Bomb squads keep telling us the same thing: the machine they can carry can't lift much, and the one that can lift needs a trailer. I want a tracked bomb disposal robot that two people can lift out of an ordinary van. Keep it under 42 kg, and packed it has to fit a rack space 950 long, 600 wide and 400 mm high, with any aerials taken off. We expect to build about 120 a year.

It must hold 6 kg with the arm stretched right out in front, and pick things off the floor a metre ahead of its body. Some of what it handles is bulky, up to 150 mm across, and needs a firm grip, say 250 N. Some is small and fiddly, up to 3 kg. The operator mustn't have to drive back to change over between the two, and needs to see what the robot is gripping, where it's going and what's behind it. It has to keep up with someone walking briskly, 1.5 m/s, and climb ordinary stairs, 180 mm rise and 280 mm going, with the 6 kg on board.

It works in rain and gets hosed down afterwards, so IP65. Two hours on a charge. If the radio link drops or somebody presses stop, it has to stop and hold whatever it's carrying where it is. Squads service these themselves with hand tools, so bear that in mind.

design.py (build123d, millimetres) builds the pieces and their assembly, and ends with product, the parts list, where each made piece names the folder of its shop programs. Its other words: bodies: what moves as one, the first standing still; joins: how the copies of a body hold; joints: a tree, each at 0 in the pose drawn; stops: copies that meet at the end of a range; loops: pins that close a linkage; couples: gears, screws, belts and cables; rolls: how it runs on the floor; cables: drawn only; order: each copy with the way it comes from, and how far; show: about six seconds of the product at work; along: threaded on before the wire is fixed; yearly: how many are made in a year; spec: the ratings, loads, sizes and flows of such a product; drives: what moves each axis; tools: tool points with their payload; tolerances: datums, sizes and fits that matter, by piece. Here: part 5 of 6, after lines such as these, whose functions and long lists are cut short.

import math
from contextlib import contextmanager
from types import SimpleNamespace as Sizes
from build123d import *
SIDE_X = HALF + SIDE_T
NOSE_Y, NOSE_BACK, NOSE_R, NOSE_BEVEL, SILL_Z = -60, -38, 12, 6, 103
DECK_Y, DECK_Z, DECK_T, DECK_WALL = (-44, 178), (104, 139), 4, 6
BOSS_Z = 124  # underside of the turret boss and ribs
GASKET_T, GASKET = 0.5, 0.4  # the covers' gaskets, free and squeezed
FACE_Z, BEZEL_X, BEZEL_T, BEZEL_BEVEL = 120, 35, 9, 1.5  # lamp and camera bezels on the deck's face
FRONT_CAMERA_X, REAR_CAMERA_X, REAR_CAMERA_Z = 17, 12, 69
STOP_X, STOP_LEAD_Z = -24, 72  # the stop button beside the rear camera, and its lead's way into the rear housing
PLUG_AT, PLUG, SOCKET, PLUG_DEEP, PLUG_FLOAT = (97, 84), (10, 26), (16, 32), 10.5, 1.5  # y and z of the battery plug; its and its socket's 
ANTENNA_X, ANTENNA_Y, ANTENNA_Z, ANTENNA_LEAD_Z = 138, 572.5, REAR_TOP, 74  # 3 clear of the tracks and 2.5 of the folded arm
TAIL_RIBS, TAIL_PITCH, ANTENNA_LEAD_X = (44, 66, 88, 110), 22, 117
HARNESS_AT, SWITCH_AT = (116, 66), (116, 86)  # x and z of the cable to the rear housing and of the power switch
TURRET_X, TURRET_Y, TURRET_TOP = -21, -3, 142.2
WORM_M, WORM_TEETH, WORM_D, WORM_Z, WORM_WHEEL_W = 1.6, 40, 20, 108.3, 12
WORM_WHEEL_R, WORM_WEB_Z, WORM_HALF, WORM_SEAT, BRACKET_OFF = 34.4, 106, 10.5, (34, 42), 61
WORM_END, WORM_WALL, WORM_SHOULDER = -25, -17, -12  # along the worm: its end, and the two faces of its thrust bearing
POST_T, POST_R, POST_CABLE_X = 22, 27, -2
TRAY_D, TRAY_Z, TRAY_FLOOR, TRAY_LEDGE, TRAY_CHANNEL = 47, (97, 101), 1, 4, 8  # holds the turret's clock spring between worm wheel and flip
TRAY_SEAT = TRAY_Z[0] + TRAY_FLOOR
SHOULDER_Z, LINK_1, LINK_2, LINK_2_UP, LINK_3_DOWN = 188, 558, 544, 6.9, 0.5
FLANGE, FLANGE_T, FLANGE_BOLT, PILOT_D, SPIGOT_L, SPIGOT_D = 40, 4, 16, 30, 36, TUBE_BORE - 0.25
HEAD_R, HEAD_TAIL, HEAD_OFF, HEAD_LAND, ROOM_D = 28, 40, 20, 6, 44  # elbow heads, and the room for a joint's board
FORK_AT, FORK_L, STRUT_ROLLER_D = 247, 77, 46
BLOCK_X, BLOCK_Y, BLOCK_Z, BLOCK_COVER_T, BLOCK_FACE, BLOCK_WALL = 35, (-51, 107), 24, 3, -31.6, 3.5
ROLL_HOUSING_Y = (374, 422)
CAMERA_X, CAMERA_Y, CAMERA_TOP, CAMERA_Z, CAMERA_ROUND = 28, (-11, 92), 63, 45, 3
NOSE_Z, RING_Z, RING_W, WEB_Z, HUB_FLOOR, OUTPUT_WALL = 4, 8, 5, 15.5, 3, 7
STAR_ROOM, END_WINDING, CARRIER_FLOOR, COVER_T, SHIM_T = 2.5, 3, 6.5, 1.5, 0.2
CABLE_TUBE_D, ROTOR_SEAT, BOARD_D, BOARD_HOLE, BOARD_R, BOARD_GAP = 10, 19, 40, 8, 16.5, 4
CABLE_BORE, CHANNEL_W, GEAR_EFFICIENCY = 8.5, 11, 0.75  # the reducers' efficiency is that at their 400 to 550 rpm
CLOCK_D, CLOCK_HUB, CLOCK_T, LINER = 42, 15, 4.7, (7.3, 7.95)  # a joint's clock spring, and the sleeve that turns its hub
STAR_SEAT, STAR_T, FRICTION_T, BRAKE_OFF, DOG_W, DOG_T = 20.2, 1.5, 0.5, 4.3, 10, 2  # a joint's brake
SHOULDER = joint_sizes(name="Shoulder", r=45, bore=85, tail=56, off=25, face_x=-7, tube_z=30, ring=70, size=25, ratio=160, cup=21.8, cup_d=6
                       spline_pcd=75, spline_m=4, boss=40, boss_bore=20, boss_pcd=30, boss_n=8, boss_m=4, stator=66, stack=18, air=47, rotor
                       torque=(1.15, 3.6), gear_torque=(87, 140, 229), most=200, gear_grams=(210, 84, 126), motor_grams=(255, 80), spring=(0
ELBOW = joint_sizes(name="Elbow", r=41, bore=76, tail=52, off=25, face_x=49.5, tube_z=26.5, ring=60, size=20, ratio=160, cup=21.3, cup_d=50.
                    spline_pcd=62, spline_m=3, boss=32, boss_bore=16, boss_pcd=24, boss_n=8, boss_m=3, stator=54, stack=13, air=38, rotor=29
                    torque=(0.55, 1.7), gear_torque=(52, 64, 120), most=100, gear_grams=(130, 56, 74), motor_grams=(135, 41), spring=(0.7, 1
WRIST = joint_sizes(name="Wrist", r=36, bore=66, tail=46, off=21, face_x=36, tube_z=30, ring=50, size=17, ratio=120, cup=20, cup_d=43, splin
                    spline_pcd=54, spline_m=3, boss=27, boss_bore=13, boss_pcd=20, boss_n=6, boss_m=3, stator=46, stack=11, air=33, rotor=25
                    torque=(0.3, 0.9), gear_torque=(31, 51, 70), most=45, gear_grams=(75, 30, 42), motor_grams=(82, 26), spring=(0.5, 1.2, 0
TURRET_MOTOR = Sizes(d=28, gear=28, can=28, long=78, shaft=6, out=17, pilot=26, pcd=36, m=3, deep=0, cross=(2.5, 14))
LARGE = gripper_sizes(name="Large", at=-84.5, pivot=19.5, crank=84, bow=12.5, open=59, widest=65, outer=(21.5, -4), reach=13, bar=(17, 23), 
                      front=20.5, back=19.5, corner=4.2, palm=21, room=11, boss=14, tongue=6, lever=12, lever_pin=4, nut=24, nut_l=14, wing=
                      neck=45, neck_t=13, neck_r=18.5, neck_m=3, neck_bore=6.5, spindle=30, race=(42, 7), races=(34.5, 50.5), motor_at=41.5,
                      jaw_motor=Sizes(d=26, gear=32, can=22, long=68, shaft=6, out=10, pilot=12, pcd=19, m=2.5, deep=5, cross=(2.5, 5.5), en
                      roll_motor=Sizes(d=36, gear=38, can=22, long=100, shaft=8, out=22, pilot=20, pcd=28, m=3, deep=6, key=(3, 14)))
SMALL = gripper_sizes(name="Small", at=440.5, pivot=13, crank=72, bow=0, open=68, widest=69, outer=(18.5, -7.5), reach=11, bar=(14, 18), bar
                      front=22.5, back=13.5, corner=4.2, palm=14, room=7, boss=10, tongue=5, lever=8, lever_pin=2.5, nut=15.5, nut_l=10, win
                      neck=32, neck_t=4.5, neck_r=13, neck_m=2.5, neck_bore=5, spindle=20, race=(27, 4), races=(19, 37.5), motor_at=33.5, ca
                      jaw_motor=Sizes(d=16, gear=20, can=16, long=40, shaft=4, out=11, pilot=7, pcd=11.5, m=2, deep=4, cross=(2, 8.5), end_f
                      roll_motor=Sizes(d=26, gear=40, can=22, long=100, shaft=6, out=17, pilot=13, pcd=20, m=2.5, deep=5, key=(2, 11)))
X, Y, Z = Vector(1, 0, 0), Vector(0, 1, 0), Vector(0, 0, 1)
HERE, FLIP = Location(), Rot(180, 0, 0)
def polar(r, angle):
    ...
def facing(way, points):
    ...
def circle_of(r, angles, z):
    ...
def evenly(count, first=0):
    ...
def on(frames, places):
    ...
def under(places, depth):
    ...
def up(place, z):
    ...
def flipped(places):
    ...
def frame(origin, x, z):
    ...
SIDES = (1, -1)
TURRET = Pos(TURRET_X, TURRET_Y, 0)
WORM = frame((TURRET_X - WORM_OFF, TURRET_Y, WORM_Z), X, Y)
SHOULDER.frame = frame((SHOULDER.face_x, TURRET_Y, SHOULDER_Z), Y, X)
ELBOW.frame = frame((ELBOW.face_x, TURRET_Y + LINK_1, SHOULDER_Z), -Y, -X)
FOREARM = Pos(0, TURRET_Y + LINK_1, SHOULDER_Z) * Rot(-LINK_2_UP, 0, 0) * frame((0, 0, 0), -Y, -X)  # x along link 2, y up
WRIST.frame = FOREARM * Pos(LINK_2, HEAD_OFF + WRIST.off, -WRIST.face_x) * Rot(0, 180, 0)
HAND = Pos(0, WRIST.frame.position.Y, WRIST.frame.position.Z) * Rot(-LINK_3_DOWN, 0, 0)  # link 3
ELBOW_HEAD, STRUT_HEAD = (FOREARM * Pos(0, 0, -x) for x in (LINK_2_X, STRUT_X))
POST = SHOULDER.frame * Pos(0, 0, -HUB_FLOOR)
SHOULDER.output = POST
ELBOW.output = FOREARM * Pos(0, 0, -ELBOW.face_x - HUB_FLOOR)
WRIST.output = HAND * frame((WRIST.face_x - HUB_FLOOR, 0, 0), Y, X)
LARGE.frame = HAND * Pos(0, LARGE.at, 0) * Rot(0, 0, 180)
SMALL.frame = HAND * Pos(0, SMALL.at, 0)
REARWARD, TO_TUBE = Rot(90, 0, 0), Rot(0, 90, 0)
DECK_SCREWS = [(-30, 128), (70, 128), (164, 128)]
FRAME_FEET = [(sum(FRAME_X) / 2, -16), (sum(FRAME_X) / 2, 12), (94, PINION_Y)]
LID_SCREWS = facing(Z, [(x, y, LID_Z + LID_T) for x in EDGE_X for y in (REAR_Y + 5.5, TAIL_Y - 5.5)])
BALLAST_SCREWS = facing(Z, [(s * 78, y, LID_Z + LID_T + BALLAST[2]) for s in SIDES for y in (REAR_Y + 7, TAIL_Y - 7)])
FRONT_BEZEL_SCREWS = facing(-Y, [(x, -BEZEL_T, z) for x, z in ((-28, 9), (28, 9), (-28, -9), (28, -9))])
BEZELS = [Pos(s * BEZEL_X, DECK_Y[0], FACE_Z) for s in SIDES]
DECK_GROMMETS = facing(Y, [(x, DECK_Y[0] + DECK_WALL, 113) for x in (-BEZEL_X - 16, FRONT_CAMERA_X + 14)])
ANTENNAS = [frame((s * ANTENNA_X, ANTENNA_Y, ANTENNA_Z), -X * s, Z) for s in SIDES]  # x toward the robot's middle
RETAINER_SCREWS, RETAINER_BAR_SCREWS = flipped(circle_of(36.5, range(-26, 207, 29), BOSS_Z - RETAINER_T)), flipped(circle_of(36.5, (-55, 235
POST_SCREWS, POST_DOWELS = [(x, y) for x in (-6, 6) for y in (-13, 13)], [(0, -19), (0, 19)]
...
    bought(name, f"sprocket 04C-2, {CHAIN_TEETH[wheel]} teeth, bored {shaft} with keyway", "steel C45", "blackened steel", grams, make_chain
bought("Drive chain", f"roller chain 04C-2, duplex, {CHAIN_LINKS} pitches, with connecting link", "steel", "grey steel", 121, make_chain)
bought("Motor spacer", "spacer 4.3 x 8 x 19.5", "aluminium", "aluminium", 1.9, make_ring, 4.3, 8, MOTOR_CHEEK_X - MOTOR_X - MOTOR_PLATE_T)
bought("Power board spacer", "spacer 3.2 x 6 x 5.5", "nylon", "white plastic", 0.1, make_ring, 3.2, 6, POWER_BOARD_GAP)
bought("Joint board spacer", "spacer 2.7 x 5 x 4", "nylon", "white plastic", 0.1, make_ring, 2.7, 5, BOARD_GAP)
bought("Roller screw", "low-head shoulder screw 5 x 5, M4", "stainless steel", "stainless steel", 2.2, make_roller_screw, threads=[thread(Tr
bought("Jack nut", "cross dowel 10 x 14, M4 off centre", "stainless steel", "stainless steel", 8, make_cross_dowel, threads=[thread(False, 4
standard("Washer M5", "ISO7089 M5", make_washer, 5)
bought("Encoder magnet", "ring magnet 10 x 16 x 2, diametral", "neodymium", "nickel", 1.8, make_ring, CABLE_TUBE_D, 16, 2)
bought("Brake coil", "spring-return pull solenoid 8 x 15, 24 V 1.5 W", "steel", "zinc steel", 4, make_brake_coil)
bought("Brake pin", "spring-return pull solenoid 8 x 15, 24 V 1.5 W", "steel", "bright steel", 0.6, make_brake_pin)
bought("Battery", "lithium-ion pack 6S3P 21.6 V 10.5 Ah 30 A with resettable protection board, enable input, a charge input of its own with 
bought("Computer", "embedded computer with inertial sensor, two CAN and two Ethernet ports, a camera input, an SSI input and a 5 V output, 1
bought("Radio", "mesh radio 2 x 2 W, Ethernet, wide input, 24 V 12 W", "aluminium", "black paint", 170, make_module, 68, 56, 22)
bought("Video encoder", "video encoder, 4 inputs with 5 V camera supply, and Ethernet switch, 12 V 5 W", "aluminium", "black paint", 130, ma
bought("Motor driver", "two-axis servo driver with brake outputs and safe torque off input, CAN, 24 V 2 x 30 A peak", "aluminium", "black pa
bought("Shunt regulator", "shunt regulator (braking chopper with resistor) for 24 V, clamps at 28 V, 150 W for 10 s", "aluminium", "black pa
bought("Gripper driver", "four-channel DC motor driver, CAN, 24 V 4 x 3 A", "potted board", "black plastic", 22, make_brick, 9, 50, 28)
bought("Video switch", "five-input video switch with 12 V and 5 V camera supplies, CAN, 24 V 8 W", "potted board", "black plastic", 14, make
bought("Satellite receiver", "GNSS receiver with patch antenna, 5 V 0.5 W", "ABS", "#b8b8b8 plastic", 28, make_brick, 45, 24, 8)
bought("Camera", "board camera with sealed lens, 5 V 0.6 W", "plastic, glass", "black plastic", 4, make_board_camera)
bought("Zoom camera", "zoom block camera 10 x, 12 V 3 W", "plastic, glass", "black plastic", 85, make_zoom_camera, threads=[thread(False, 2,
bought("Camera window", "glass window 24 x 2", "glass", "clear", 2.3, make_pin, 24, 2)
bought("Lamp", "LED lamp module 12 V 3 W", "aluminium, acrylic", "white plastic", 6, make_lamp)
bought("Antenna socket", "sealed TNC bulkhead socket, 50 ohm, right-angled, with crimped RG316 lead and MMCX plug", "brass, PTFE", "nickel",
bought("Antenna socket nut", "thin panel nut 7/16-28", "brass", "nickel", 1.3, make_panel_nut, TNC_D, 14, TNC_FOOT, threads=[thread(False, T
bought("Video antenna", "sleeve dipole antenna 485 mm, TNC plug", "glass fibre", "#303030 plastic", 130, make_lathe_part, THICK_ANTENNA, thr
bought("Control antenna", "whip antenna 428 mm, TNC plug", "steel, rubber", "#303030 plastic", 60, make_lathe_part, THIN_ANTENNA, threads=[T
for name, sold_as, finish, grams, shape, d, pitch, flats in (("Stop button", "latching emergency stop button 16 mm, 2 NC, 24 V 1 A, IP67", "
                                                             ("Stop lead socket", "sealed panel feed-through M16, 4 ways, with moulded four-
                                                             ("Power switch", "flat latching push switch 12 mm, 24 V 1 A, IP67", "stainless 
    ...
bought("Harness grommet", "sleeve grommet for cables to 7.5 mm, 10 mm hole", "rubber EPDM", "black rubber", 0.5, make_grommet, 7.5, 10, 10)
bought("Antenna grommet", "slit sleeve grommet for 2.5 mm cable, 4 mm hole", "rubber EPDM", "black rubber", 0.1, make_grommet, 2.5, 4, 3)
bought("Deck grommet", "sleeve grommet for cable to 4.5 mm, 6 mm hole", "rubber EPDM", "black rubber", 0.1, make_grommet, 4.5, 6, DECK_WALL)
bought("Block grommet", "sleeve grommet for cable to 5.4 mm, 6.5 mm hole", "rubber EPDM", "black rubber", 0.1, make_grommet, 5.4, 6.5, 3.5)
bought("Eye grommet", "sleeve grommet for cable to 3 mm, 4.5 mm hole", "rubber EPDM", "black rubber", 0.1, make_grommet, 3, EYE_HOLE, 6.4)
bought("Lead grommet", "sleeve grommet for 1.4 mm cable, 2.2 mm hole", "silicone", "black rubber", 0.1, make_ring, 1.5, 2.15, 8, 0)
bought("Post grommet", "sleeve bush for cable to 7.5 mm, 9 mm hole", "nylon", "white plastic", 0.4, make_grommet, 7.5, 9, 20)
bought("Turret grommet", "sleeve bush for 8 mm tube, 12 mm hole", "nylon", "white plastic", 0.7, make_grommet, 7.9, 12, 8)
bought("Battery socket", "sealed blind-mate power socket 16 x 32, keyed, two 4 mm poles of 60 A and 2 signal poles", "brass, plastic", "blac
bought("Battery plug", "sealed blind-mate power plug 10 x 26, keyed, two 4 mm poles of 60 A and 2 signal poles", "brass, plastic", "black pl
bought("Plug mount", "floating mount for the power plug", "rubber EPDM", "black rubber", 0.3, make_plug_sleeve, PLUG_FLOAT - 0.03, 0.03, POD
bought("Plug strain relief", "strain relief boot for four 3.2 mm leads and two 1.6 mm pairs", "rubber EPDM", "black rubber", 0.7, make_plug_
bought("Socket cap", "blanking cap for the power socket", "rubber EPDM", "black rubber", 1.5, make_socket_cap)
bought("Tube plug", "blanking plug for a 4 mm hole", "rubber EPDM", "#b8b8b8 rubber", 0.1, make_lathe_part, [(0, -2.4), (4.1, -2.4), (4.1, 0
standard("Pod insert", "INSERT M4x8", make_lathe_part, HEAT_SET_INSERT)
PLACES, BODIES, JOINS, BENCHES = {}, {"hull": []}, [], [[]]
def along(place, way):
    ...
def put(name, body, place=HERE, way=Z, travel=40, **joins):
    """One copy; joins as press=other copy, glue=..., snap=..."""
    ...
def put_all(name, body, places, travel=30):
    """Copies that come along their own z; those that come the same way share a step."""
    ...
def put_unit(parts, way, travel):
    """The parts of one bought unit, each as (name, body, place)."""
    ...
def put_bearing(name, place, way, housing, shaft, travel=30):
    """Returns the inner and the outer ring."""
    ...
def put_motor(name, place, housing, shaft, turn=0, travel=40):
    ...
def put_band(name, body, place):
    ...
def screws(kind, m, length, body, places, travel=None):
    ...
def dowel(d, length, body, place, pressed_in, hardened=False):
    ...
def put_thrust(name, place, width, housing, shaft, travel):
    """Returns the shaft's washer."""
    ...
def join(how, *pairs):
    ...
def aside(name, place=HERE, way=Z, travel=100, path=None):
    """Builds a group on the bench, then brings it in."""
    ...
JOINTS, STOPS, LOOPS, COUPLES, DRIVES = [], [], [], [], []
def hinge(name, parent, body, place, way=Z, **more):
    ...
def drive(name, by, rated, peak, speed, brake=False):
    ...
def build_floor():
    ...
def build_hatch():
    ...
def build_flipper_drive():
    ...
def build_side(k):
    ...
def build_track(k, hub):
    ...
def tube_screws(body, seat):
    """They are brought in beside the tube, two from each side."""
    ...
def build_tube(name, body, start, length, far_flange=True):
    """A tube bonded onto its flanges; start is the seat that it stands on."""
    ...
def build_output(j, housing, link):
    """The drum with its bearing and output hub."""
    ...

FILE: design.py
def build_gearing(j, housing, link):
    """Once drum and link lie together: reducer, motor, brake, cover and board."""
    name, out, turned_to, rotor_body = j.name, up(j.output, HUB_FLOOR), j.frame * Rot(0, 0, j.way), f"{j.name.lower()} rotor"
    star_body = f"{name.lower()} brake star"
    put(f"{name} output shim", link, up(out, -SHIM_T), travel=70)
    cup = put(f"{name} flexspline", link, out, travel=70)
    put(f"{name} clamp bush", link, out, travel=70)
    screws("ISO4762", j.boss_m, 16, link, on([out], circle_of(j.boss_pcd / 2, evenly(j.boss_n), 6.5)), 70)
    put(f"{name} spline shim", housing, up(turned_to, j.cup - SHIM_T))
    put(f"{name} circular spline", housing, turned_to)
    with aside(f"{name.lower()} motor", j.frame, travel=80):
        carrier = put(f"{name} motor carrier", housing, turned_to)
        stator = put(f"{name} stator", housing, up(turned_to, j.motor_z), -Z, glue=carrier)
        solenoid = turned_to * Pos(-j.brake_r, 0, j.motor_z + DOG_T)
        # Pin and dog drop 2 mm between the star's spokes when the power is off; they are listed as fixed
        coil, pin = put_unit([("Brake coil", housing, solenoid), ("Brake pin", housing, solenoid)], -Z, 30)
        join("glue", (coil, carrier))
        put("Brake dog", housing, solenoid, -Z, 15, press=pin)
        with aside(f"{name.lower()} rotor", j.frame, -Z, 40):  # its lower bearing is pressed on by the inner ring; the other goes in by both rings at once
            tube = put(f"{name} cable tube", housing, j.frame)
            races = [put_bearing("Rotor bearing", up(j.frame, j.cup - 1), Z, rotor_body, housing, 50)]
            hub = put(f"{name} rotor hub", rotor_body, turned_to, travel=50)
            races.append(put_bearing("Rotor bearing", up(j.frame, j.hub_top - 4), Z, rotor_body, housing))
            rotor = put(f"{name} rotor", rotor_body, up(j.frame, j.motor_z + 3), glue=hub)
            spring = put(f"{name} brake spring", rotor_body, up(j.frame, j.star_top), -Z)
            star = put(f"{name} brake star", star_body, turned_to, -Z)
            put(f"{name} friction ring", rotor_body, up(j.frame, j.spline_top), -Z)
            plug = put(f"{name} wave generator", rotor_body, j.frame, -Z, glue=hub)
        join("press", (tube, carrier), *[pair for inner, outer in races for pair in ((inner, tube), (outer, hub))])
    screws("ISO4762", j.spline_m, j.screw_l, housing, on([turned_to], circle_of(j.spline_pcd / 2, SPLINE_ANGLES, spline_screw_z(j))), 45)
    with aside(f"{name.lower()} clock spring", j.frame, travel=90):
        case, core = put_unit([("Clock spring case", housing, up(j.frame, j.top - CLOCK_T)), ("Clock spring hub", link, up(j.frame, j.top - CLOCK_T + 0.1))], Z, 10)
        liner = put(f"{name} cable liner", link, up(j.frame, LINER_END), -Z, 10, glue=core)
    join("glue", (case, carrier))
    put_cover(name, housing, up(turned_to, j.top), j.bore / 2 - 3)
    put("Encoder magnet", housing, up(j.frame, TUBE_END), -Z, glue=tube)
    posts = flipped(on([j.output], circle_of(BOARD_R, BOARD_ANGLES, -OUTPUT_WALL)))
    put_all("Joint board spacer", link, posts)
    put("Joint board", link, j.output * BOARD, travel=30, glue=liner)
    screws("ISO4762", 2.5, 10, link, under(posts, -BOARD_GAP - 1.6))
    parent, child = (link, housing) if j is SHOULDER else (housing, link)
    hinge(name.lower(), parent, child, j.frame, **j.limits)
    hinge(rotor_body, housing, rotor_body, j.frame)
    hinge(star_body, rotor_body, star_body, j.frame, holds_by=[spring, star])
    COUPLES.append({"follows": rotor_body, "drive": name.lower(), "ratio": j.ratio if j is SHOULDER else -j.ratio, "between": [plug, cup], "unit": True})
    drive(name.lower(), [stator, rotor], min(round(GEAR_EFFICIENCY * j.ratio * j.torque[0]), j.gear_torque[1]), j.most, j.speed, True)


def put_cover(name, body, place, screws_r):
    put(f"{name} gasket", body, place, travel=10)
    put(f"{name} cover", body, up(place, GASKET), travel=10)
    screws("ISO10642", 2, 6, body, on([place], circle_of(screws_r, COVER_ANGLES, GASKET + COVER_T)))


def put_link(name, body, place, j):
    """The link that a joint's output is screwed to, with the friction shim on its seat."""
    link = put(name, body, place)
    put(f"{j.name} output shim", body, j.output, travel=10)
    return link


def build_deck():
    put("Deck", "hull")
    for place in DECK_GROMMETS:
        put("Deck grommet", "hull", place, travel=10, glue="Deck-1")
    for name, place in zip(("Camera", "Lamp"), BEZELS):
        with aside(f"front {name.lower()}", way=-Y, travel=20):
            bezel = put(f"{name} bezel", "hull", place)
            put(name, "hull", place * frame((FRONT_CAMERA_X - BEZEL_X if name == "Camera" else 0, 2.5 - BEZEL_T, 0), X, -Y), -Z, 15, glue=bezel)
        screws("ISO4762", 2.5, 10, "hull", on([place], under(FRONT_BEZEL_SCREWS, 2.5)))
    socket = frame((0, DECK_Y[1], 115), X, Y)
    put("Tether socket", "hull", socket)
    put("Tether socket nut", "hull", up(socket, -DECK_WALL - 2), -Z, 12)
    put("Satellite receiver", "hull", Pos(-22.5, 156, DECK_Z[1]), glue="Deck-1")
    inner, outer = put_bearing("Turret bearing", up(TURRET, BOSS_Z), -Z, "hull", "turret")
    put("Turret retainer", "hull", TURRET, -Z)
    screws("ISO10642", 3, 10, "hull", on([TURRET], RETAINER_SCREWS))
    screws("ISO10642", 3, 16, "hull", on([TURRET], RETAINER_BAR_SCREWS))
    put("Turret seal", "hull", up(TURRET, DECK_Z[1] - 4), press="Deck-1")
    spindle = put("Turret spindle", "turret", TURRET)
    join("press", (outer, "Deck-1"), (inner, spindle))
    for x, y in POST_DOWELS:
        dowel(3, 8, "turret", TURRET * Pos(x, y, TURRET_TOP), spindle)
    wheel = put("Worm wheel", "turret", TURRET, -Z)
    bush = put("Turret grommet", "turret", up(TURRET, WORM_WEB_Z) * FLIP, glue=wheel)
    with aside("shoulder"):
        post = put_link("Turret post", "turret", POST, SHOULDER)
        put("Post grommet", "turret", POST_CABLE_HOLE, glue=post)
        with aside("shoulder drum", SHOULDER.frame, travel=20):
            build_output(SHOULDER, "upper arm", "turret")
        build_gearing(SHOULDER, "upper arm", "turret")
        put_cover("Board", "turret", up(POST, -POST_T) * FLIP, POST_R - 2.5)
    screws("ISO4762", 5, 40, "turret", on([TURRET], from_below(POST_SCREWS, WORM_WEB_Z + 5)))
    # The clock spring goes in at the middle of its travel, with the turret straight. Its liner centres the tray before the screws are tightened; its leads are bedded in the tray's channel.
    with aside("turret clock spring", TURRET, -Z, 30):
        tray = put("Clock spring tray", "hull", TURRET)
        case, core = put_unit([("Clock spring case", "hull", up(TURRET, TRAY_SEAT)), ("Clock spring hub", "turret", up(TURRET, TRAY_SEAT + 0.1))], Z, 10)
        liner = put("Turret cable liner", "turret", up(TURRET, TRAY_SEAT + 2.5), travel=10, glue=core)
    join("glue", (case, tray), (liner, bush))
    screws("ISO4762", 3, 10, "hull", on([TURRET], from_below(TRAY_SCREWS, TRAY_Z[0] + 3)))
    with aside("worm drive", path=[[-8, 0, 0], [0, 0, -40]]):
        bracket = put("Worm bracket", "hull", WORM)
        put("Worm bush", "hull", up(WORM, WORM_END), -Z, press=bracket)
        with aside("worm", WORM, travel=75):
            worm = put("Worm", "worm", WORM)
            join("glue", (put_thrust("Worm thrust", up(WORM, WORM_WALL), WORM_SHOULDER - WORM_WALL, "hull", "worm", 20), worm))
            inner, outer = put_bearing("Worm bearing", up(WORM, WORM_SEAT[0]), Z, "hull", "worm")
            join("press", (inner, worm), (outer, bracket))
        motor = put_motor("Turret motor", up(WORM, 44) * Rot(0, 180, 0), "hull", "worm", 90)
        screws("ISO4762", 3, 10, "hull", on([WORM], [Pos(x, y, 47) for x, y in TURRET_MOTOR_HOLES]), 90)
        dowel(TURRET_MOTOR.cross[0], 10, "worm", WORM * WORM_PIN, worm, True)
    for place in from_below(BRACKET_DOWELS, BOSS_Z - 9):
        dowel(4, 32, "hull", place, [bracket, "Deck-1"])
    screws("ISO4762", 5, 35, "hull", from_below(BRACKET_SCREWS, WORM_Z - 10))
    hinge("turret", "hull", "turret", TURRET, range=[-180, 180], after={"shoulder": 90, "elbow": 100})
    hinge("worm", "hull", "worm", WORM)
    COUPLES.append({"follows": "worm", "drive": "turret", "ratio": WORM_TEETH, "between": [worm, wheel]})
    drive("turret", motor, 36, 45, 25)


def build_gripper(g):
    """Gripper, jaw drive and spindle, built on the bench."""
    name, size, axis = g.name, g.name.lower(), g.frame * REARWARD
    body, screw_body, nut_body = f"{size} gripper", f"{size} jaw screw", f"{size} jaw nut"
    spindle = put(f"{name} roll spindle", body, axis)
    motor = put_motor(f"{name} jaw motor", up(axis, g.motor_at) * FLIP, body, screw_body, travel=80)
    screws("ISO4762", g.jaw_motor.m, 6, body, flipped(on([axis], motor_screws(g.jaw_motor, g.motor_at - 3))), 30)
    put(f"{name} thrust ring", body, up(axis, g.ring_at), -Z, glue=spindle)
    screw = put(f"{name} jaw screw", screw_body, axis, -Z)
    dowel(g.jaw_motor.cross[0], g.jaw_motor.shaft + 4, screw_body, axis * facing(X, [(0, 0, g.cross_at)])[0], screw, True)
    # The collar lies between the needle bearing, for the pull of gripping, and the thrust ring, with 0.05 of play. The driver slows before the nut's stops, by the Hall count.
    join("glue", (put_thrust(f"{name} thrust", up(axis, g.back), g.thrust[1], body, screw_body, 45), screw))
    put(f"{name} jaw O-ring", body, up(axis, g.back - 0.65 * g.seal), -Z)
    housing = put(f"{name} gripper body", body, g.frame, Y, 45)
    for place in on([g.frame * Pos(s * g.pivot, 0, 0) * turn for s in SIDES for turn in (HERE, FLIP)], [Pos(0, 0, g.room + 0.4)]):
        put(f"{name} finger bush", body, place, travel=12, press=housing)
    screws("ISO4762", g.neck_m, 16 if g is LARGE else 6, body, on([axis], neck_screws(g, g.neck_seat)))
    nut = put(f"{name} jaw nut", nut_body, g.frame * Pos(0, g.nut_y, 0) * REARWARD, -Z)
    palm = put(f"{name} palm", body, g.frame, Y, 25)
    screws("ISO10642", 2, 6, body, on([g.frame], palm_screws(g)))
    hinge(screw_body, body, screw_body, g.frame, Y, range=[round((g.nut_y + s * g.stroke) * 360 / g.pitch, 1) for s in (-1, 1)])
    JOINTS.append({"name": nut_body, "type": "slide", "on": body, "moves": nut_body, "at": xyz(g.frame.position), "axis": along(g.frame, Y), "range": [round(s * g.stroke - g.nut_y, 3) for s in (-1, 1)]})
    STOPS.extend({"joint": nut_body, "at": at, "between": [nut, other]} for at, other in zip(JOINTS[-1]["range"], (housing, palm)))
    COUPLES.append({"follows": nut_body, "drive": screw_body, "ratio": -g.pitch / 360, "between": [nut, screw]})
    drive(screw_body, motor, *g.jaw_drive)
    for number, half in enumerate((g.frame, g.frame * Rot(0, 180, 0)), 1):
        crank, outer_body, tip_body = (f"{size} {part} {number}" for part in ("finger", "outer bar", "tip"))
        root, ear = half * Pos(g.pivot, 0, 0), half * Pos(g.pivot + g.outer[0], g.outer[1], 0)
        at_lever, at_bar, at_outer = root * Rot(0, 0, 180 + g.mid - g.open), root * Rot(0, 0, 90 - g.open), ear * Rot(0, 0, 90 - g.open)
        at_tip = root * Pos(*polar(g.crank, 90 - g.open))
        with aside(f"{size} lever {number}", half, X, 40):
            lever = put(f"{name} jaw lever", crank, at_lever)
            dowel(g.lever_pin, 2 * g.room - 2, crank, at_lever * Pos(g.lever, 0, 0), lever, True)
        put(f"{name} outer bar", outer_body, at_outer, X, 20)
        dowel(g.outer_pin, 2 * g.bar[0] - 2, body, ear, housing)
        bars = [put(f"{name} finger bar {letter}", crank, at_bar, way, 20) for letter, way in (("A", Z), ("B", -Z))]
        heads = on([at_bar * Rot(0, 0, g.mid + 90)], [turn * Pos(x, y, g.bar[1] - 3.2) for turn in (HERE, FLIP) for x, y in root_screws(g)])
        screws("ISO4762", 3, 16 if g is LARGE else 14, crank, heads)
        with aside(f"{size} tip {number}", at_bar, X, 40):
            tip = put(f"{name} finger tip", tip_body, at_tip)
            put(f"{name} grip pad", tip_body, at_tip * frame((5.5 - g.reach, g.tip[0] / 2 + 7, 0), Y, -X), glue=tip)
            if g is LARGE:
                put("Back pad", tip_body, at_tip * frame((5.5 - g.reach + g.tip[2], g.tip[0] - 23, 0), Y, X), glue=tip)
        put(f"{name} finger post", crank, at_bar * Pos(g.crank / 2, -g.bow, -g.bar[0]), Y, 20)
        for place in (at_tip, at_bar * Pos(g.crank / 2, -g.bow, 0)):
            dowel(g.pin, 45 if g is LARGE else 36, crank, place, bars)
        dowel(g.outer_pin, 2 * g.ear, tip_body, at_tip * Pos(*g.outer), tip)
        hinge(crank, body, crank, root)
        hinge(outer_body, body, outer_body, ear)
        hinge(tip_body, crank, tip_body, at_tip)
        LOOPS.append({"between": [outer_body, tip_body], "at": xyz((at_tip * Pos(*g.outer)).position), "axis": along(half, Z)})
        LOOPS.append({"between": [nut_body, crank], "type": "slot", "at": xyz((at_lever * Pos(g.lever, 0, 0)).position), "axis": along(half, Z), "along": along(half, X)})
    cap = put(f"{name} spindle cap", body, axis * Rot(0, 0, -90))
    put("Lead grommet", body, axis * Pos(0, g.cap / 2 + 1.5, g.spindle_end - 8), glue=cap)
    for s in SIDES:
        dowel(2, 6, body, axis * facing(X * s, [(s * (g.spindle / 2 - 3.1), 0, g.spindle_end - 4)])[0], [spindle, cap], True)
    return spindle, cap


def build_roll(g, housing):
    """Bearings and gripper into the housing; returns the spindle's cap."""
    size, axis = g.name.lower(), g.frame * REARWARD
    body = f"{size} gripper"
    races = [put_bearing(f"{g.name} roll bearing", up(axis, g.races[1]), -Z if g is LARGE else Z, "hand", body, 40)]
    if g is LARGE:
        put("Bearing spacer", "hand", axis, -Z)
    with aside(body, axis, -Z, 110):  # the front bearing is pressed onto the spindle first, by its inner ring
        spindle, cap = build_gripper(g)
        races.append(put_bearing(f"{g.name} roll bearing", up(axis, g.races[0]), Z, "hand", body, 110))
    join("press", *[pair for inner, outer in races for pair in ((inner, spindle), (outer, housing))])
    join("snap", (put_band(f"{g.name} spindle ring", body, up(axis, g.races[1] + g.race[1] + 0.02)), spindle))
    hinge(f"{size} roll", "hand", body, g.frame, Y, after={"shoulder": 60, "elbow": 90, "wrist": 60})
    return cap


def put_slip_ring(g, way):
    place = up(g.frame * REARWARD, g.spindle_end)
    return put_unit([(f"{g.name} slip ring stator", "hand", place), (f"{g.name} slip ring rotor", f"{g.name.lower()} gripper", place)], way, 25)


def roll_set_screw(g):
    screws("ISO4026", g.cap_m, g.cap_m, f"{g.name.lower()} gripper", on([g.frame * REARWARD], facing(X, [(g.roll_motor.shaft / 2 + g.cap_m, 0, g.cap_end - 3)])), 35)


def build_hand():
    body = put_link("Wrist block", "hand", HAND, WRIST)
    put("Block grommet", "hand", HAND * BLOCK_GROMMETS[0], travel=8, glue=body)
    with aside("large roll motor", path=[along(HAND, -Y * (MOUNT_Y + LARGE.roll_motor.long + 12 - BLOCK_Y[1])), along(HAND, -X * 70)]):
        put("Roll motor plate", "hand", HAND)
        motor = put_motor("Large roll motor", up(LARGE.frame * REARWARD, LARGE.cap_end + 7) * FLIP, "hand", "large gripper", 90)
        screws("ISO10642", 3, 10, "hand", on([HAND * Pos(0, MOUNT_Y, 0) * REARWARD], motor_screws(LARGE.roll_motor, 0)))
        _, rotor = put_slip_ring(LARGE, -Z)
        screws("ISO4762", 2.5, 12, "hand", on([HAND], facing(Y, [(22, MOUNT_Y + 6, 0)])), 60)
    screws("ISO10642", 3, 12, "hand", on([HAND], MOUNT_SCREWS))
    put("Block grommet", "hand", HAND * BLOCK_GROMMETS[1], travel=8, glue=body)
    with aside("wrist drum", WRIST.frame, travel=20):
        build_output(WRIST, "forearm", "hand")
    build_gearing(WRIST, "forearm", "hand")
    join("glue", (rotor, build_roll(LARGE, body)))
    roll_set_screw(LARGE)
    screws("ISO4026", 4, 12, "hand", on([HAND], under(SPACER_SCREW, 0.3)))
    drive("large roll", motor, 10, 15, 60)
    put("Gripper driver", "hand", HAND * Pos(-25.5, 70, BLOCK_WALL - BLOCK_Z), -X, 20, glue=body)
    put("Video switch", "hand", HAND * Pos(4, 69, BLOCK_Z), glue=body)
    with aside("camera box", HAND, travel=20):
        box = put("Camera box", "hand", HAND)
        put("Camera", "hand", HAND * frame((0, CAMERA_Y[1] - 3, 38), X, Y), -Z, 8, glue=box)
        put("Zoom camera", "hand", HAND * frame((0, CAMERA_Y[0] + 3, CAMERA_Z), X, -Y), -Y)
        bezel = put("Window frame", "hand", HAND, -Y)
        screws("ISO10642", 2, 10, "hand", on([HAND], WINDOW_SCREWS))
        put("Camera window", "hand", HAND * frame((0, CAMERA_Y[0], CAMERA_Z), X, -Y), glue=bezel)
    screws("ISO4762", 2.5, 6, "hand", on([HAND], CAMERA_SCREWS))
    with aside("belly camera", HAND, -Z, 20):
        box = put("Belly camera box", "hand", HAND)
        put("Camera", "hand", HAND * frame((0, -22, -42), X, -Y), -Z, 10, glue=box)
    screws("ISO4762", 2.5, 6, "hand", on([HAND], BELLY_SCREWS))
    put("Block gasket", "hand", HAND, -X, 10)
    put("Block cover", "hand", HAND, -X, 10)
    screws("ISO10642", 2.5, 10, "hand", on([HAND], BLOCK_SCREWS))
    tube, _ = build_tube("Hand tube", "hand", HAND * Pos(0, BLOCK_Y[1], 0) * Rot(-90, 0, 0), LINK_3_TUBE, False)
    with aside("small roll", HAND, Y, 140):
        housing = put("Roll housing", "hand", HAND)
        for place in on(on([HAND], EYES), EYE_GROMMETS):
            put("Eye grommet", "hand", place, travel=8, glue=housing)
        cap = build_roll(SMALL, housing)
        stator, rotor = put_slip_ring(SMALL, Z)
        join("glue", (rotor, cap))
        seat = HAND * Pos(0, ROLL_HOUSING_Y[0], 0) * REARWARD
        with aside("small roll motor", seat, travel=50):
            sleeve = put("Motor sleeve", "hand", seat)
            motor = put_motor("Small roll motor", up(seat, SLEEVE_END) * FLIP, "hand", "small gripper", 90)
            screws("ISO4762", 2.5, 8, "hand", flipped(on([seat], motor_screws(SMALL.roll_motor, SLEEVE_END - 3.5))), 45)
        screws("ISO4762", 4, 10, "hand", on([up(seat, FLANGE_T)], TUBE_SCREWS))
        roll_set_screw(SMALL)
        for number, eye in enumerate(on([HAND], EYES), 1):
            with aside(f"eye {number}", eye, travel=15):
                box = put("Eye box", "hand", eye)
                put("Camera", "hand", eye * frame((0, 418, 29.5), X, Y), -Z, 10, glue=box)
            screws("ISO4762", 2, 12, "hand", on([eye], EYE_SCREWS), 28)
    join("glue", (sleeve, tube), (stator, sleeve))
    put("Tube plug", "hand", PLACES["Hand tube"][0] * KEY_HOLE, travel=10, press=tube)
    drive("small roll", motor, 4.5, 6, 60)


def build_arm():
    _, far = build_tube("Upper arm tube", "upper arm", SHOULDER.frame * Pos(SHOULDER.tail, -SHOULDER.off, SHOULDER.tube_z) * TO_TUBE, LINK_1_TUBE)
    seat = Pos(HEAD_TAIL, HEAD_OFF, 0) * TO_TUBE
    with aside("elbow", way=Y, travel=20):
        put_link("Elbow head", "forearm", ELBOW_HEAD, ELBOW)
        with aside("elbow drum", ELBOW.frame, travel=20):
            build_output(ELBOW, "upper arm", "forearm")
        build_gearing(ELBOW, "upper arm", "forearm")
    tube_screws("upper arm", far)
    _, far = build_tube("Forearm tube", "forearm", ELBOW_HEAD * seat, LINK_2_TUBE)
    with aside("hand", FOREARM, X, 20):
        build_hand()
    tube_screws("forearm", far)
    with aside("strut", STRUT_HEAD, -Z, 20):
        put("Strut head", "forearm", STRUT_HEAD)
        _, far = build_tube("Strut tube", "forearm", STRUT_HEAD * seat, STRUT_TUBE)
        at_fork = STRUT_HEAD * Pos(FORK_AT, HEAD_OFF, 0) * TO_TUBE
        fork = put("Strut fork", "forearm", at_fork)
        tube_screws("forearm", far)
        axle = at_fork * Pos(0, 0, FORK_L) * TO_TUBE
        for z in (-13.3, 0.1):  # they turn freely on their pin, and are listed with the forearm
            put("Strut roller", "forearm", up(axle, z), Y, 60)
        dowel(6, FLANGE, "forearm", axle, fork)
    screws("ISO4762", 2.5, 25, "forearm", flipped(on([STRUT_HEAD], circle_of(STRUT_BOLT_R, STRUT_SCREWS, 23 - FLANGE / 2))), 55)
    put_cover("Board", "forearm", up(STRUT_HEAD, -FLANGE / 2) * FLIP, POST_R - 2.5)


SHOULDER.limits, SHOULDER.speed = {"range": [0, 190]}, 15
ELBOW.limits, ELBOW.speed = {"range": [0, 300], "after": {"shoulder": 90, "wrist": 60}}, 20
WRIST.limits, WRIST.speed = {"range": [0, 300], "after": {"shoulder": 90, "elbow": 150, "large roll": 90, "small roll": 90}}, 25
LARGE.jaw_drive, SMALL.jaw_drive = (2.5, 4.5, 300), (0.7, 1.1, 480)  # at peak, 300 N and 100 N on each jaw; the screws then lock themselves

build_floor()
build_flipper_drive()
HUBS = [build_side(k) for k in (0, 1)]
screws("ISO7380", 4, 10, "hull", from_below(FRAME_FEET))  # only now, so that the shaft in its hubs sets the frame
put("Rear gasket", "hull")
put("Rear lid", "hull")
screws("ISO10642", 2, 6, "hull", LID_SCREWS)
put("Tail ballast", "hull", travel=60)
screws("ISO4762", 4, 30, "hull", BALLAST_SCREWS)
for y in (DECK_Y[0], DECK_Y[1] - DECK_WALL):
    put("Sill gasket", "hull", Pos(0, y, SILL_Z), travel=60, glue="Nose-1" if y < 0 else "Bulkhead-1")
with aside("deck", travel=80):
    build_deck()
screws("ISO10642", 4, 20, "hull", both_sides(DECK_SCREWS))
build_hatch()
for k, hub in enumerate(HUBS):
    build_track(k, hub)
build_arm()
for name, place in zip(("Control antenna", "Video antenna"), ANTENNAS):
    put(name, "hull", place)

def placed(name):
    make, sizes = KINDS[name]
    piece = make(*sizes)
    return [place * piece for place in PLACES[name]]


# ---- Cables. Those in the turret's spindle and in a pitch joint's axle turn with its liner and don't twist: the clock spring takes the joint's rotation.
CABLES = []


def cable(d, finish, *legs):
    """Each leg is (body, frame, corners). The cable rounds each corner at three diameters and a little more."""
    points = [(body, (place * Pos(*corner)).position) for body, place, corners in legs for corner in corners]
    ways = [(b - a).normalized() for (_, a), (_, b) in zip(points, points[1:])]
    through = [[points[0][0], xyz(points[0][1]), xyz(ways[0])]]
    for (body, corner), before, after in zip(points[1:], ways, ways[1:]):
        back = 3.1 * d * math.tan(math.radians(before.get_angle(after)) / 2)
        if back > 0.2:
            through.append([body, xyz(corner - before * back), xyz(before)])
        through.append([body, xyz(corner + after * back), xyz(after)])
    CABLES.append({"d": d, "finish": finish, "through": through + [[points[-1][0], xyz(points[-1][1]), xyz(ways[-1])]]})


def hull_cable(d, finish, *corners):
    cable(d, finish, ("hull", HERE, corners))


def hand_cable(d, finish, *corners):
    cable(d, finish, ("hand", HAND, corners))


BUS_D, CAMERA_CABLE_D, PHASES_D, THIN_D = 3.2, 2.4, 2.8, 1.2
POWER, RETURN, MOTOR, SIGNAL, COAX = "red rubber", "blue rubber", "orange rubber", "grey rubber", "black rubber"


def through_axle(j, link, lane, on_board):
    """From corners over a joint's board, along a lane (x, y) of the liner, to the clock spring's hub."""
    corners = on_board + [(*lane, on_board[-1][2])] if on_board else [(*lane, 4)]
    return [(link, j.output * BOARD, corners + [(*lane, LINER_END + 1.6 - j.top + 2)])]


def motor_leads(j, housing, link):
    turned_to, rim = j.frame * Rot(0, 0, j.way), CLOCK_D / 2
    cable(PHASES_D, MOTOR, *through_axle(j, link, (1.2, -1.2), [(0, 17, 6.4)]))
    cable(THIN_D, MOTOR, *through_axle(j, link, (1.6, 1.6), [(3.6, -14, 6)]))
    cable(PHASES_D, MOTOR, (housing, turned_to, [(rim, 3.6, j.top - 2), (j.stator / 2 - 0.5, 3.6, j.top - CARRIER_FLOOR + 1)]))
    cable(THIN_D, MOTOR, (housing, turned_to, [(-rim, 0, j.top - 1.2), (-j.brake_r, 0, j.top - 1.2), (-j.brake_r, 0, j.motor_z + DOG_T + 15)]))


def into_link(j, housing, side):
    """From a clock spring's case along the carrier's channel and notch into the tube."""
    notch, out, channel = j.bore / 2 - 2, min(j.top - 24.5, j.tube_z + 4), j.top - 1.8
    return [(housing, j.frame * Rot(0, 0, j.way), [(CLOCK_D / 2, side, channel), (notch, side, channel), (notch, side, out)]),
            (housing, j.frame, [(j.tail + 10, side - j.off, out), (j.tail + 80, side - j.off, j.tube_z)])]


def into_tray(lane, turn_at):
    """Down behind the tray's pillar, and along a lane of its channel to the case of the turret's clock spring."""
    z = TRAY_SEAT + BUS_D / 2 + 0.1
    return "hull", TURRET, [(turn_at, lane, z), (CLOCK_D / 2, lane, z)]


def up_turret(lane, *in_post):
    """From the hub of the turret's clock spring along a lane of its liner, through the spindle and into the post."""
    return "turret", TURRET, [(0, lane, TRAY_SEAT + 2), (0, lane, BOSS_Z - 6), (POST_CABLE_X, lane, TURRET_TOP - 4), (POST_CABLE_X, lane, 163), *in_post]


def backward(legs):
    return [(body, place, corners[::-1]) for body, place, corners in legs[::-1]]


# Battery: two packs in parallel, 21.6 V (25.2 V full), 60 A together, each with its own 40 A fuse and resettable protection. The power switch enables both together:
#   a pair runs from it to both sockets' signal poles, and from the plug to each pack's enable input. The charging socket has a pair to each pack's charge input, so both fill alike.
#   Single PTFE wires: 4 mm2 (3.2 across) from each pack to the plug, 6 mm2 (4 across) from the sockets to ring lugs on the power board's 85 A screw terminals J1 and J11.
# Drive rail, 21.6 V, 40 A with all drives at rated load; the drivers hold the peak to 55 A. It lies behind the 70 A relay, which closes 0.5 s after the precharge.
#   The shunt regulator (J13) holds it under 28 V when the drives feed back, also with the relay open; suppressor diodes on the boards take the spikes.
#   The stop button's first contact (J5) feeds the relay's coil. Its second (J12) feeds the hull drivers' safe torque off and the arm's run wire, which is the only supply of the
#   three brake solenoids and keeps the joints' bridges awake: it stops the arm without software. The computer watches the rail for a welded contact.
#   Left driver (J2, 4 mm2 wires): left track motor (3 x 2.5 mm2) with brake and Hall sensors; turret motor with its absolute encoder.
#   Right driver (J3, 4 mm2 wires): right track motor likewise; flipper motor (3 x 0.75 mm2) with brake and encoder. The drivers' leads lie in bows, for lowering the hatch.
#   Arm bus (J4 behind a 10 A fuse, CAN and run wire on J10; 2 x 0.75 mm2 and three thin wires in a sleeve): over the turret's clock spring to the shoulder, elbow and wrist boards in turn, each with its ring-magnet encoder
#   and, over its clock spring, its motor (3 x 0.5 mm2 and Hall wires) and brake solenoid; then the gripper driver, with both roll motors and their absolute encoders and,
#   over the slip rings, both jaw motors and their Hall counters.
# Logic rail, 21.6 V, 2 A behind a 4 A fuse, not cut by the stop: the radio (rear harness, J8), the video switch (camera cable, J9), and the 12 V converter.
#   12 V, 1.6 A of 3: computer (J6), lamp (J7), video encoder (rear harness).
#   5 V from the computer: front camera, satellite receiver, the flipper shaft's encoder. 5 V from the video encoder: rear camera.
#   From the video switch in the camera box: 12 V for the zoom camera, 5 V for the hand's four other cameras.
# Commands: radio, Ethernet to the encoder's switch, Ethernet to the computer (or from the tether socket); one CAN port to both drivers, the other over J6 and J10 to the arm bus.
# Video: the hand's five cameras, video switch, coax of the camera cable (2 x 0.14 mm2 and coax, a plugged length in each link, over all four clock springs), J9, J8, rear harness, encoder.
#   The rear camera goes to the encoder, the front camera to the computer.
for finish, s in ((POWER, 1), (RETURN, -1)):
    pole = PLUG_AT[1] + 6.5 * s
    hull_cable(3.2, finish, (204, 102.5, 70 + 4 * s), (194, 99, 70 + 4 * s), (176, 99, pole), (SIDE_X + 8, 99, pole))
    hull_cable(3.2, finish, (204 - 2 * s, 232, 99.2), (204 - 2 * s, 95.4, 99.2), (183 - 5 * s, 95.4, 99.2 - 3 * (1 - s)), (168, 95.4, pole), (SIDE_X + 8, 95.4, pole))
    hull_cable(3.2, finish, (56.4 - 3.6 * s, 119, 69), (56.4 - 3.6 * s, 135, 57), (56.4 - 3.6 * s, 152 + 2 * s, 57), (84 - 2 * s, 152 + 2 * s, 57), (84 - 2 * s, 173, 59))
    hull_cable(3.2, finish, (35.4 + 3.6 * s, 119, 69), (35.4 + 3.6 * s, 135, 57), (35.4 + 3.6 * s, 153 + 2 * s, 57), (-32 - 2 * s, 153 + 2 * s, 57), (-32 - 2 * s, 173, 59))
    hull_cable(2.4, finish, (17.5 + 2.5 * s, 115, 72), (17.5 + 2.5 * s, 115, 96 + 1.5 * s), (-30, 88 + 1.5 * s, 86), (-76 + 3 * s, 72, 85), (-76 + 3 * s, 44, 85), (-76 + 3 * s, 44, 72))  # shunt regulator
hull_cable(4, POWER, (130, 97, 90.5), (114, 97, 90.5), (97, 97, 71))
hull_cable(4, RETURN, (130, 97, 77.5), (112, 97, 77.5), (98, 103, 92), (7, 113, 92), (7, 115, 71))
hull_cable(4, POWER, (-130, 97, 90.5), (-100, 97, 90.5), (-70, 84, 90.5), (91, 92, 92), (91, 97, 71))  # this pair is for a second pod on the far shelf
hull_cable(4, RETURN, (-130, 97, 77.5), (-112, 97, 77.5), (-98, 100, 88), (0, 113, 90), (0, 115, 71))
hull_cable(2, POWER, (176, 346, 80), (176, 343, 80))  # charge pairs
hull_cable(2, POWER, (176, 345.2, 83), (176, 345.2, 103), (176, 224, 103), (176, 210, 97.5))
hull_cable(1.6, SIGNAL, (SIDE_X + 8, 99, 84), (165, 99, 84), (171, 102.5, 84))  # enable pairs
hull_cable(1.6, SIGNAL, (SIDE_X + 8, 95, 84), (162, 95, 84), (170, 92.2, 86), (170, 92.2, 104), (170, 226, 104), (170, 240, 97.5))
hull_cable(2, SIGNAL, (SWITCH_AT[0], 194, SWITCH_AT[1]), (111.5, 184, 87), (111.5, 166, 101), (111.5, 114, 101), (111.5, 99, 84), (130, 99, 84))
hull_cable(2, SIGNAL, (130, 95, 84), (110, 95, 84), (96, 80, 96), (0, 80, 96), (-40, 91, 85), (-110, 95, 84), (-130, 95, 84))
for s in SIDES:
    hull_cable(7, MOTOR, (s * 5, 167, 71), (s * 16, 166, 60), (s * 54, 165, 59.5), (s * 71, 173, 59))
    hull_cable(2, SIGNAL, (s * 8, 192, 80), (s * 18, 192, 80), (s * 18, 172, 71), (s * 45, 166, 65), (s * 45, 173, 61))
hull_cable(4.5, MOTOR, (-42, 55, 94), (-36, 68, 99), (-19, 92, 98), (-19, 116, 70), (-24, 134, 56.5), (-40, 150, 56.5), (-84, 152, 57), (-84, 173, 59))
hull_cable(3, MOTOR, (-63, 119, 116), (-63, 134, 119), (90, 134, 119), (90, 160, 110), (90, 172, 92), (88, 172, 72), (60, 166, 65), (58, 173, 60))
hull_cable(2, POWER, (0, 186, 77), (0, 176.6, 79), (4, 176, 96), (4, 164, 113), (2, 130, 115), (2, 106, 95), (2, 106, 70))  # the stop button's second contact
hull_cable(2, SIGNAL, (74, -19, 99), (74, -19, 113), (66, 70, 113), (-34, 80, 104), (-34, 80, 80))  # the flipper shaft's encoder
hull_cable(2.5, POWER, (0, 186, 80), (0, 176.6, 82), (20, 176.6, 94), (84, 176, 92), (90, 168, 101), (92, 156, 112), (96, 126, 112), (99.3, 84, 100), (99.3, 84, 71))
hull_cable(3, SIGNAL, (-7, 93.5, 70), (-12, 93.5, 75), (-26, 93.5, 75))
hull_cable(2.5, SIGNAL, (-80, 119, 61), (-80, 142, 57), (-58, 146, 57), (-58, 173, 57))
hull_cable(2.5, SIGNAL, (-24, 200, 59), (24, 200, 59))
for d, finish, z, *front in ((4, COAX, HARNESS_AT[1] - 1.7, (81, 119, 69), (90, 136, 58), (96, 171, 58)),
                             (3.4, SIGNAL, HARNESS_AT[1] + 2, (-34, 114, 80), (-34, 114, 101), (68, 116, 101), (68, 120, 73), (78, 136, 62), (98, 170, 62.5))):  # rear harness, Ethernet
    hull_cable(d, finish, *front, (HARNESS_AT[0], 180, z), (HARNESS_AT[0], 230, z), (HARNESS_AT[0] - 2, 440, z), (HARNESS_AT[0] - 2, 504, z), (100, 504, z))
hull_cable(3.4, SIGNAL, (32, 500, 66), (-36, 500, 66))
hull_cable(2.5, POWER, (32, 493, 66), (-36, 493, 66))
hull_cable(2, SIGNAL, (REAR_CAMERA_X, 557.5, REAR_CAMERA_Z), (REAR_CAMERA_X, 535, REAR_CAMERA_Z), (32, 535, REAR_CAMERA_Z))
hull_cable(4, SIGNAL, (0, 224, 78), (0, 240, 78), (0, 460, STOP_LEAD_Z), (0, 490, STOP_LEAD_Z), (STOP_X, 520, STOP_LEAD_Z), (STOP_X, 532, STOP_LEAD_Z))  # both contacts of the stop button, to its socket in the bulkhead
for s, *inside in ((-1, (-104, 530, ANTENNA_LEAD_Z), (-ANTENNA_LEAD_X, 530, ANTENNA_LEAD_Z)), (1, (-36, 522, 74), (-20, 522, 79), (ANTENNA_LEAD_X, 522, 79), (ANTENNA_LEAD_X, 540, ANTENNA_LEAD_Z))):
    hull_cable(2.5, COAX, *inside, (s * ANTENNA_LEAD_X, ANTENNA_Y, ANTENNA_LEAD_Z), (s * (ANTENNA_X - 9), ANTENNA_Y, ANTENNA_LEAD_Z))
hull_cable(2, SIGNAL, (FRONT_CAMERA_X + 6.4, -48, 116), (FRONT_CAMERA_X + 14, -47, 113), (FRONT_CAMERA_X + 14, -33, 113), (39, -22, 116), (34, 70, 118), (-40, 76, 106), (-48, 76, 80))
hull_cable(2, POWER, (-BEZEL_X - 16, -47, 113), (-BEZEL_X - 16, -32, 113), (-BEZEL_X - 16, -32, 60), (-50, 62, 59), (-16, 64, 59), (-10, 76, 70), (1, 78, 70))
hull_cable(3.4, SIGNAL, (0, 164, 115), (0, 128, 115), (-44, 108, 110), (-44, 108, 80))
hull_cable(2, SIGNAL, (-34, 156, DECK_Z[1]), (-34, 156, 115), (-40, 126, 114), (-42, 116, 100), (-42, 116, 80))
hull_cable(THIN_D, SIGNAL, (2, 95, 70), (2, 95, 78), (7, 103, 78), (18, 103, 78), (20, 100, 71))  # CAN pair and run wire join the bus's sleeve at its plug
ARM = (SHOULDER, "upper arm", "turret"), (ELBOW, "upper arm", "forearm"), (WRIST, "forearm", "hand")
for joint in ARM:
    motor_leads(*joint)
TURRET_LANES = -1.3, 1.7  # of the bus and the camera cable
cable(BUS_D, POWER, ("hull", HERE, [(20, 98, 72), (20, 98, 112), (10, 60, 112), (47, 30, 112)]), into_tray(TURRET_LANES[0], 68))
cable(BUS_D, POWER, up_turret(TURRET_LANES[0], (-4, -3, SHOULDER_Z - 16)))
for j, _, link in ARM:
    cable(BUS_D, POWER, *through_axle(j, link, (-1.5, -0.6), [(9.6, 13.8, 6.4)]))
cable(BUS_D, POWER, *into_link(SHOULDER, "upper arm", 0.6), *backward(into_link(ELBOW, "upper arm", 0.6)))
cable(BUS_D, POWER, ("forearm", ELBOW_HEAD, [(-1.3, -16.9, -2), (12, -9, -6), (15, 10, -3), (28, HEAD_OFF - 4, 0), (HEAD_TAIL + 60, HEAD_OFF - 2, 0)]), *backward(into_link(WRIST, "forearm", 0.6)))
hand_cable(BUS_D, POWER, (17.5, -1.3, -16.9), (16, 15, -18.5), (-23, 22, -18.5), (-25.5, 45, -12))
COAX_LANE = (-0.2, 2)
TO_SWITCH = lambda x, y: [(-20 + x, 74 + y, 14), (-20 + x, 74 + y, 32.5), (-13, 74 + y, 32.5)]
cable(CAMERA_CABLE_D, COAX, ("hull", HERE, [(11, 96, 70), (11, 96, 110), (5, 60, 110), (43, 28, 110)]), into_tray(TURRET_LANES[1], 64))
cable(CAMERA_CABLE_D, COAX, up_turret(TURRET_LANES[1]), *through_axle(SHOULDER, "turret", COAX_LANE, [(-4, 14, 6.4)]))
cable(CAMERA_CABLE_D, COAX, *into_link(SHOULDER, "upper arm", -2.3), *backward(into_link(ELBOW, "upper arm", -2.3)))
cable(CAMERA_CABLE_D, COAX, *backward(through_axle(ELBOW, "forearm", COAX_LANE, [])),
      ("forearm", ELBOW_HEAD, [(0, 2, -10), (26, HEAD_OFF - 2, -4), (HEAD_TAIL + 60, HEAD_OFF + 2, -4)]), *backward(into_link(WRIST, "forearm", -2.3)))
cable(CAMERA_CABLE_D, COAX, *backward(through_axle(WRIST, "hand", COAX_LANE, [])),
      ("hand", HAND, [(17, 16, 18), (-24, 34, 18), (-25, 62, 10), (-21.4, 74, 10)] + TO_SWITCH(-1.4, 0)[1:]))
hand_cable(THIN_D, SIGNAL, (-23, 76, 7.5), *TO_SWITCH(-0.3, 1.9))  # CAN
hand_cable(THIN_D, SIGNAL, (-4, -18, -42), (-13.5, 8, -36), (-13.5, 8, -14.5), (-25, 12, -14.5), (-27, 40, 11), (-22, 72, 9), *TO_SWITCH(-0.3, -1.9))
hand_cable(2, SIGNAL, (0, 58, 30), (0, 54, 30))
hand_cable(THIN_D, SIGNAL, (0, 78, 34), (0, 80, 38), (0, 85, 38))
hand_cable(THIN_D, MOTOR, (-21, 45, 0), (-20, 42, 0), (-15.9, 42, 0))
for g in GRIPPERS:
    cable(1.4, MOTOR, (f"{g.name.lower()} gripper", g.frame * REARWARD, [(0, g.cap / 2 + 1.5, g.spindle_end + 1.5), (0, g.cap / 2 + 1.5, g.spindle_end - 10)]))


def into_tube(angle):
    """Behind the large roll motor's gearhead, and along its can."""
    x, z = polar(12.25, 180 - angle)
    return [(-24, 100.2, z), (x, 100.2, z), (x, 168, z)]


hand_cable(1.8, MOTOR, (-25, 95, -8), *into_tube(-42)[:2], (-9.1, 156, -8.2))
hand_cable(1.8, MOTOR, (-25, 95, -5), *into_tube(-24), (0, 210, -4), (0, 234, -4))
hand_cable(THIN_D, MOTOR, (-25, 95, 0), *into_tube(0), (14.7, 228, 0), (14.7, 340, 0), (13.4, 350, 0))
for s in SIDES:
    hand_cable(THIN_D, SIGNAL, *TO_SWITCH(1.5, s * 0.8)[::-1], (-24, 96, 11 + s), (-25, 100.2, 9 + s), *into_tube(24 + 5 * s)[1:], (14.7, 228, s * 2), (14.7, 357, s * 2), (11.5, 366, s * 2), (11.4, 378, s * 2.5),
               (8.6, 383, s * 8.2), (3.5, 388.5, s * 11.5), (0, 394, s * 12), (0, 394, s * 29), (0, 414, s * 29.5))


if __name__ == "__main__":
    assembly = Compound(children=[
        *placed("Left side plate"),  # Left side plate
        *placed("Left antenna foot"),  # Left antenna foot
        *placed("Right side plate"),  # Right side plate
        *placed("Right antenna foot"),  # Right antenna foot
        *placed("Floor"),  # Floor
        *placed("Driver hatch"),  # Driver hatch
        *placed("Hatch gasket"),  # Hatch gasket
        *placed("Nose"),  # Nose
        *placed("Bulkhead"),  # Bulkhead
        *placed("Deck"),  # Deck
        *placed("Sill gasket"),  # Sill gasket
        *placed("Camera bezel"),  # Camera bezel
        *placed("Lamp bezel"),  # Lamp bezel
        *placed("Rear housing"),  # Rear housing
        *placed("Rear lid"),  # Rear lid
        *placed("Tail ballast"),  # Tail ballast
        *placed("Rear gasket"),  # Rear gasket
        *placed("Rear bezel"),  # Rear bezel
        *placed("Shelf"),  # Shelf
        *placed("Track roller"),  # Track roller
        *placed("Battery pod"),  # Battery pod
        *placed("Pod lid"),  # Pod lid
        *placed("Pod clamp"),  # Pod clamp
        *placed("Main track"),  # Main track
        *placed("Main track cords"),  # Main track cords
        *placed("Flipper track"),  # Flipper track
        *placed("Flipper track cords"),  # Flipper track cords
        *placed("Drive wheel"),  # Drive wheel
        *placed("Idler wheel"),  # Idler wheel
        *placed("Flipper sprocket"),  # Flipper sprocket
        *placed("Tip wheel"),  # Tip wheel
        *placed("Tip axle"),  # Tip axle
        *placed("Tip nut bar"),  # Tip nut bar
        *placed("Idler axle"),  # Idler axle
        *placed("Hub housing"),  # Hub housing
        *placed("Drive hub"),  # Drive hub
        *placed("Motor plate"),  # Motor plate
        *placed("Motor cheek"),  # Motor cheek
        *placed("Flipper frame"),  # Flipper frame

        *placed("Flipper shaft"),  # Flipper shaft
        *placed("Clutch hub"),  # Clutch hub
        *placed("Flipper gear"),  # Flipper gear
        *placed("Flipper pinion"),  # Flipper pinion
        *placed("Flipper flange"),  # Flipper flange
        *placed("Flipper plate"),  # Flipper plate
        *placed("Flipper rib"),  # Flipper rib
        *placed("Turret spindle"),  # Turret spindle
        *placed("Turret retainer"),  # Turret retainer
        *placed("Clock spring tray"),  # Clock spring tray
        *placed("Worm wheel"),  # Worm wheel
        *placed("Worm"),  # Worm
        *placed("Worm bracket"),  # Worm bracket
        *placed("Turret post"),  # Turret post
        *placed("Board cover"),  # Board cover
        *placed("Board gasket"),  # Board gasket
        *placed("Joint board"),  # Joint board
        *placed("Power board"),  # Power board
        *placed("Shoulder drum"),  # Shoulder drum
        *placed("Shoulder cover"),  # Shoulder cover
        *placed("Shoulder gasket"),  # Shoulder gasket
        *placed("Shoulder output hub"),  # Shoulder output hub
        *placed("Shoulder clamp bush"),  # Shoulder clamp bush
        *placed("Shoulder rotor hub"),  # Shoulder rotor hub
        *placed("Shoulder brake star"),  # Shoulder brake star
        *placed("Shoulder friction ring"),  # Shoulder friction ring
        *placed("Shoulder brake spring"),  # Shoulder brake spring
        *placed("Shoulder cable tube"),  # Shoulder cable tube
        *placed("Shoulder motor carrier"),  # Shoulder motor carrier
        *placed("Shoulder circular spline"),  # Shoulder circular spline
        *placed("Shoulder flexspline"),  # Shoulder flexspline
        *placed("Shoulder wave generator"),  # Shoulder wave generator
        *placed("Shoulder stator"),  # Shoulder stator
        *placed("Shoulder rotor"),  # Shoulder rotor
        *placed("Shoulder bearing outer ring"),  # Shoulder bearing outer ring
        *placed("Shoulder bearing inner ring"),  # Shoulder bearing inner ring
        *placed("Shoulder hub ring"),  # Shoulder hub ring
        *placed("Shoulder drum ring"),  # Shoulder drum ring
        *placed("Shoulder seal"),  # Shoulder seal
        *placed("Shoulder output shim"),  # Shoulder output shim
        *placed("Shoulder spline shim"),  # Shoulder spline shim
        *placed("Shoulder cable liner"),  # Shoulder cable liner
        *placed("Elbow drum"),  # Elbow drum
        *placed("Elbow cover"),  # Elbow cover
        *placed("Elbow gasket"),  # Elbow gasket
        *placed("Elbow output hub"),  # Elbow output hub
        *placed("Elbow clamp bush"),  # Elbow clamp bush
        *placed("Elbow rotor hub"),  # Elbow rotor hub
        *placed("Elbow brake star"),  # Elbow brake star
        *placed("Elbow friction ring"),  # Elbow friction ring
        *placed("Elbow brake spring"),  # Elbow brake spring
        *placed("Elbow cable tube"),  # Elbow cable tube
        *placed("Elbow motor carrier"),  # Elbow motor carrier
        *placed("Elbow circular spline"),  # Elbow circular spline
        *placed("Elbow flexspline"),  # Elbow flexspline
        *placed("Elbow wave generator"),  # Elbow wave generator
        *placed("Elbow stator"),  # Elbow stator
        *placed("Elbow rotor"),  # Elbow rotor
        *placed("Elbow bearing outer ring"),  # Elbow bearing outer ring
        *placed("Elbow bearing inner ring"),  # Elbow bearing inner ring
        *placed("Elbow hub ring"),  # Elbow hub ring
        *placed("Elbow drum ring"),  # Elbow drum ring
        *placed("Elbow seal"),  # Elbow seal
        *placed("Elbow output shim"),  # Elbow output shim
        *placed("Elbow spline shim"),  # Elbow spline shim
        *placed("Elbow cable liner"),  # Elbow cable liner
        *placed("Wrist drum"),  # Wrist drum
        *placed("Wrist cover"),  # Wrist cover
        *placed("Wrist gasket"),  # Wrist gasket
        *placed("Wrist output hub"),  # Wrist output hub
        *placed("Wrist clamp bush"),  # Wrist clamp bush
        *placed("Wrist rotor hub"),  # Wrist rotor hub
        *placed("Wrist brake star"),  # Wrist brake star
        *placed("Wrist friction ring"),  # Wrist friction ring
        *placed("Wrist brake spring"),  # Wrist brake spring
        *placed("Wrist cable tube"),  # Wrist cable tube
        *placed("Wrist motor carrier"),  # Wrist motor carrier
        *placed("Wrist circular spline"),  # Wrist circular spline
        *placed("Wrist flexspline"),  # Wrist flexspline
        *placed("Wrist wave generator"),  # Wrist wave generator
        *placed("Wrist stator"),  # Wrist stator
        *placed("Wrist rotor"),  # Wrist rotor
        *placed("Wrist bearing outer ring"),  # Wrist bearing outer ring
        *placed("Wrist bearing inner ring"),  # Wrist bearing inner ring
        *placed("Wrist hub ring"),  # Wrist hub ring
        *placed("Wrist drum ring"),  # Wrist drum ring
        *placed("Wrist seal"),  # Wrist seal
        *placed("Wrist output shim"),  # Wrist output shim
        *placed("Wrist spline shim"),  # Wrist spline shim
        *placed("Wrist cable liner"),  # Wrist cable liner
        *placed("Brake dog"),  # Brake dog
        *placed("Clock spring case"),  # Clock spring case
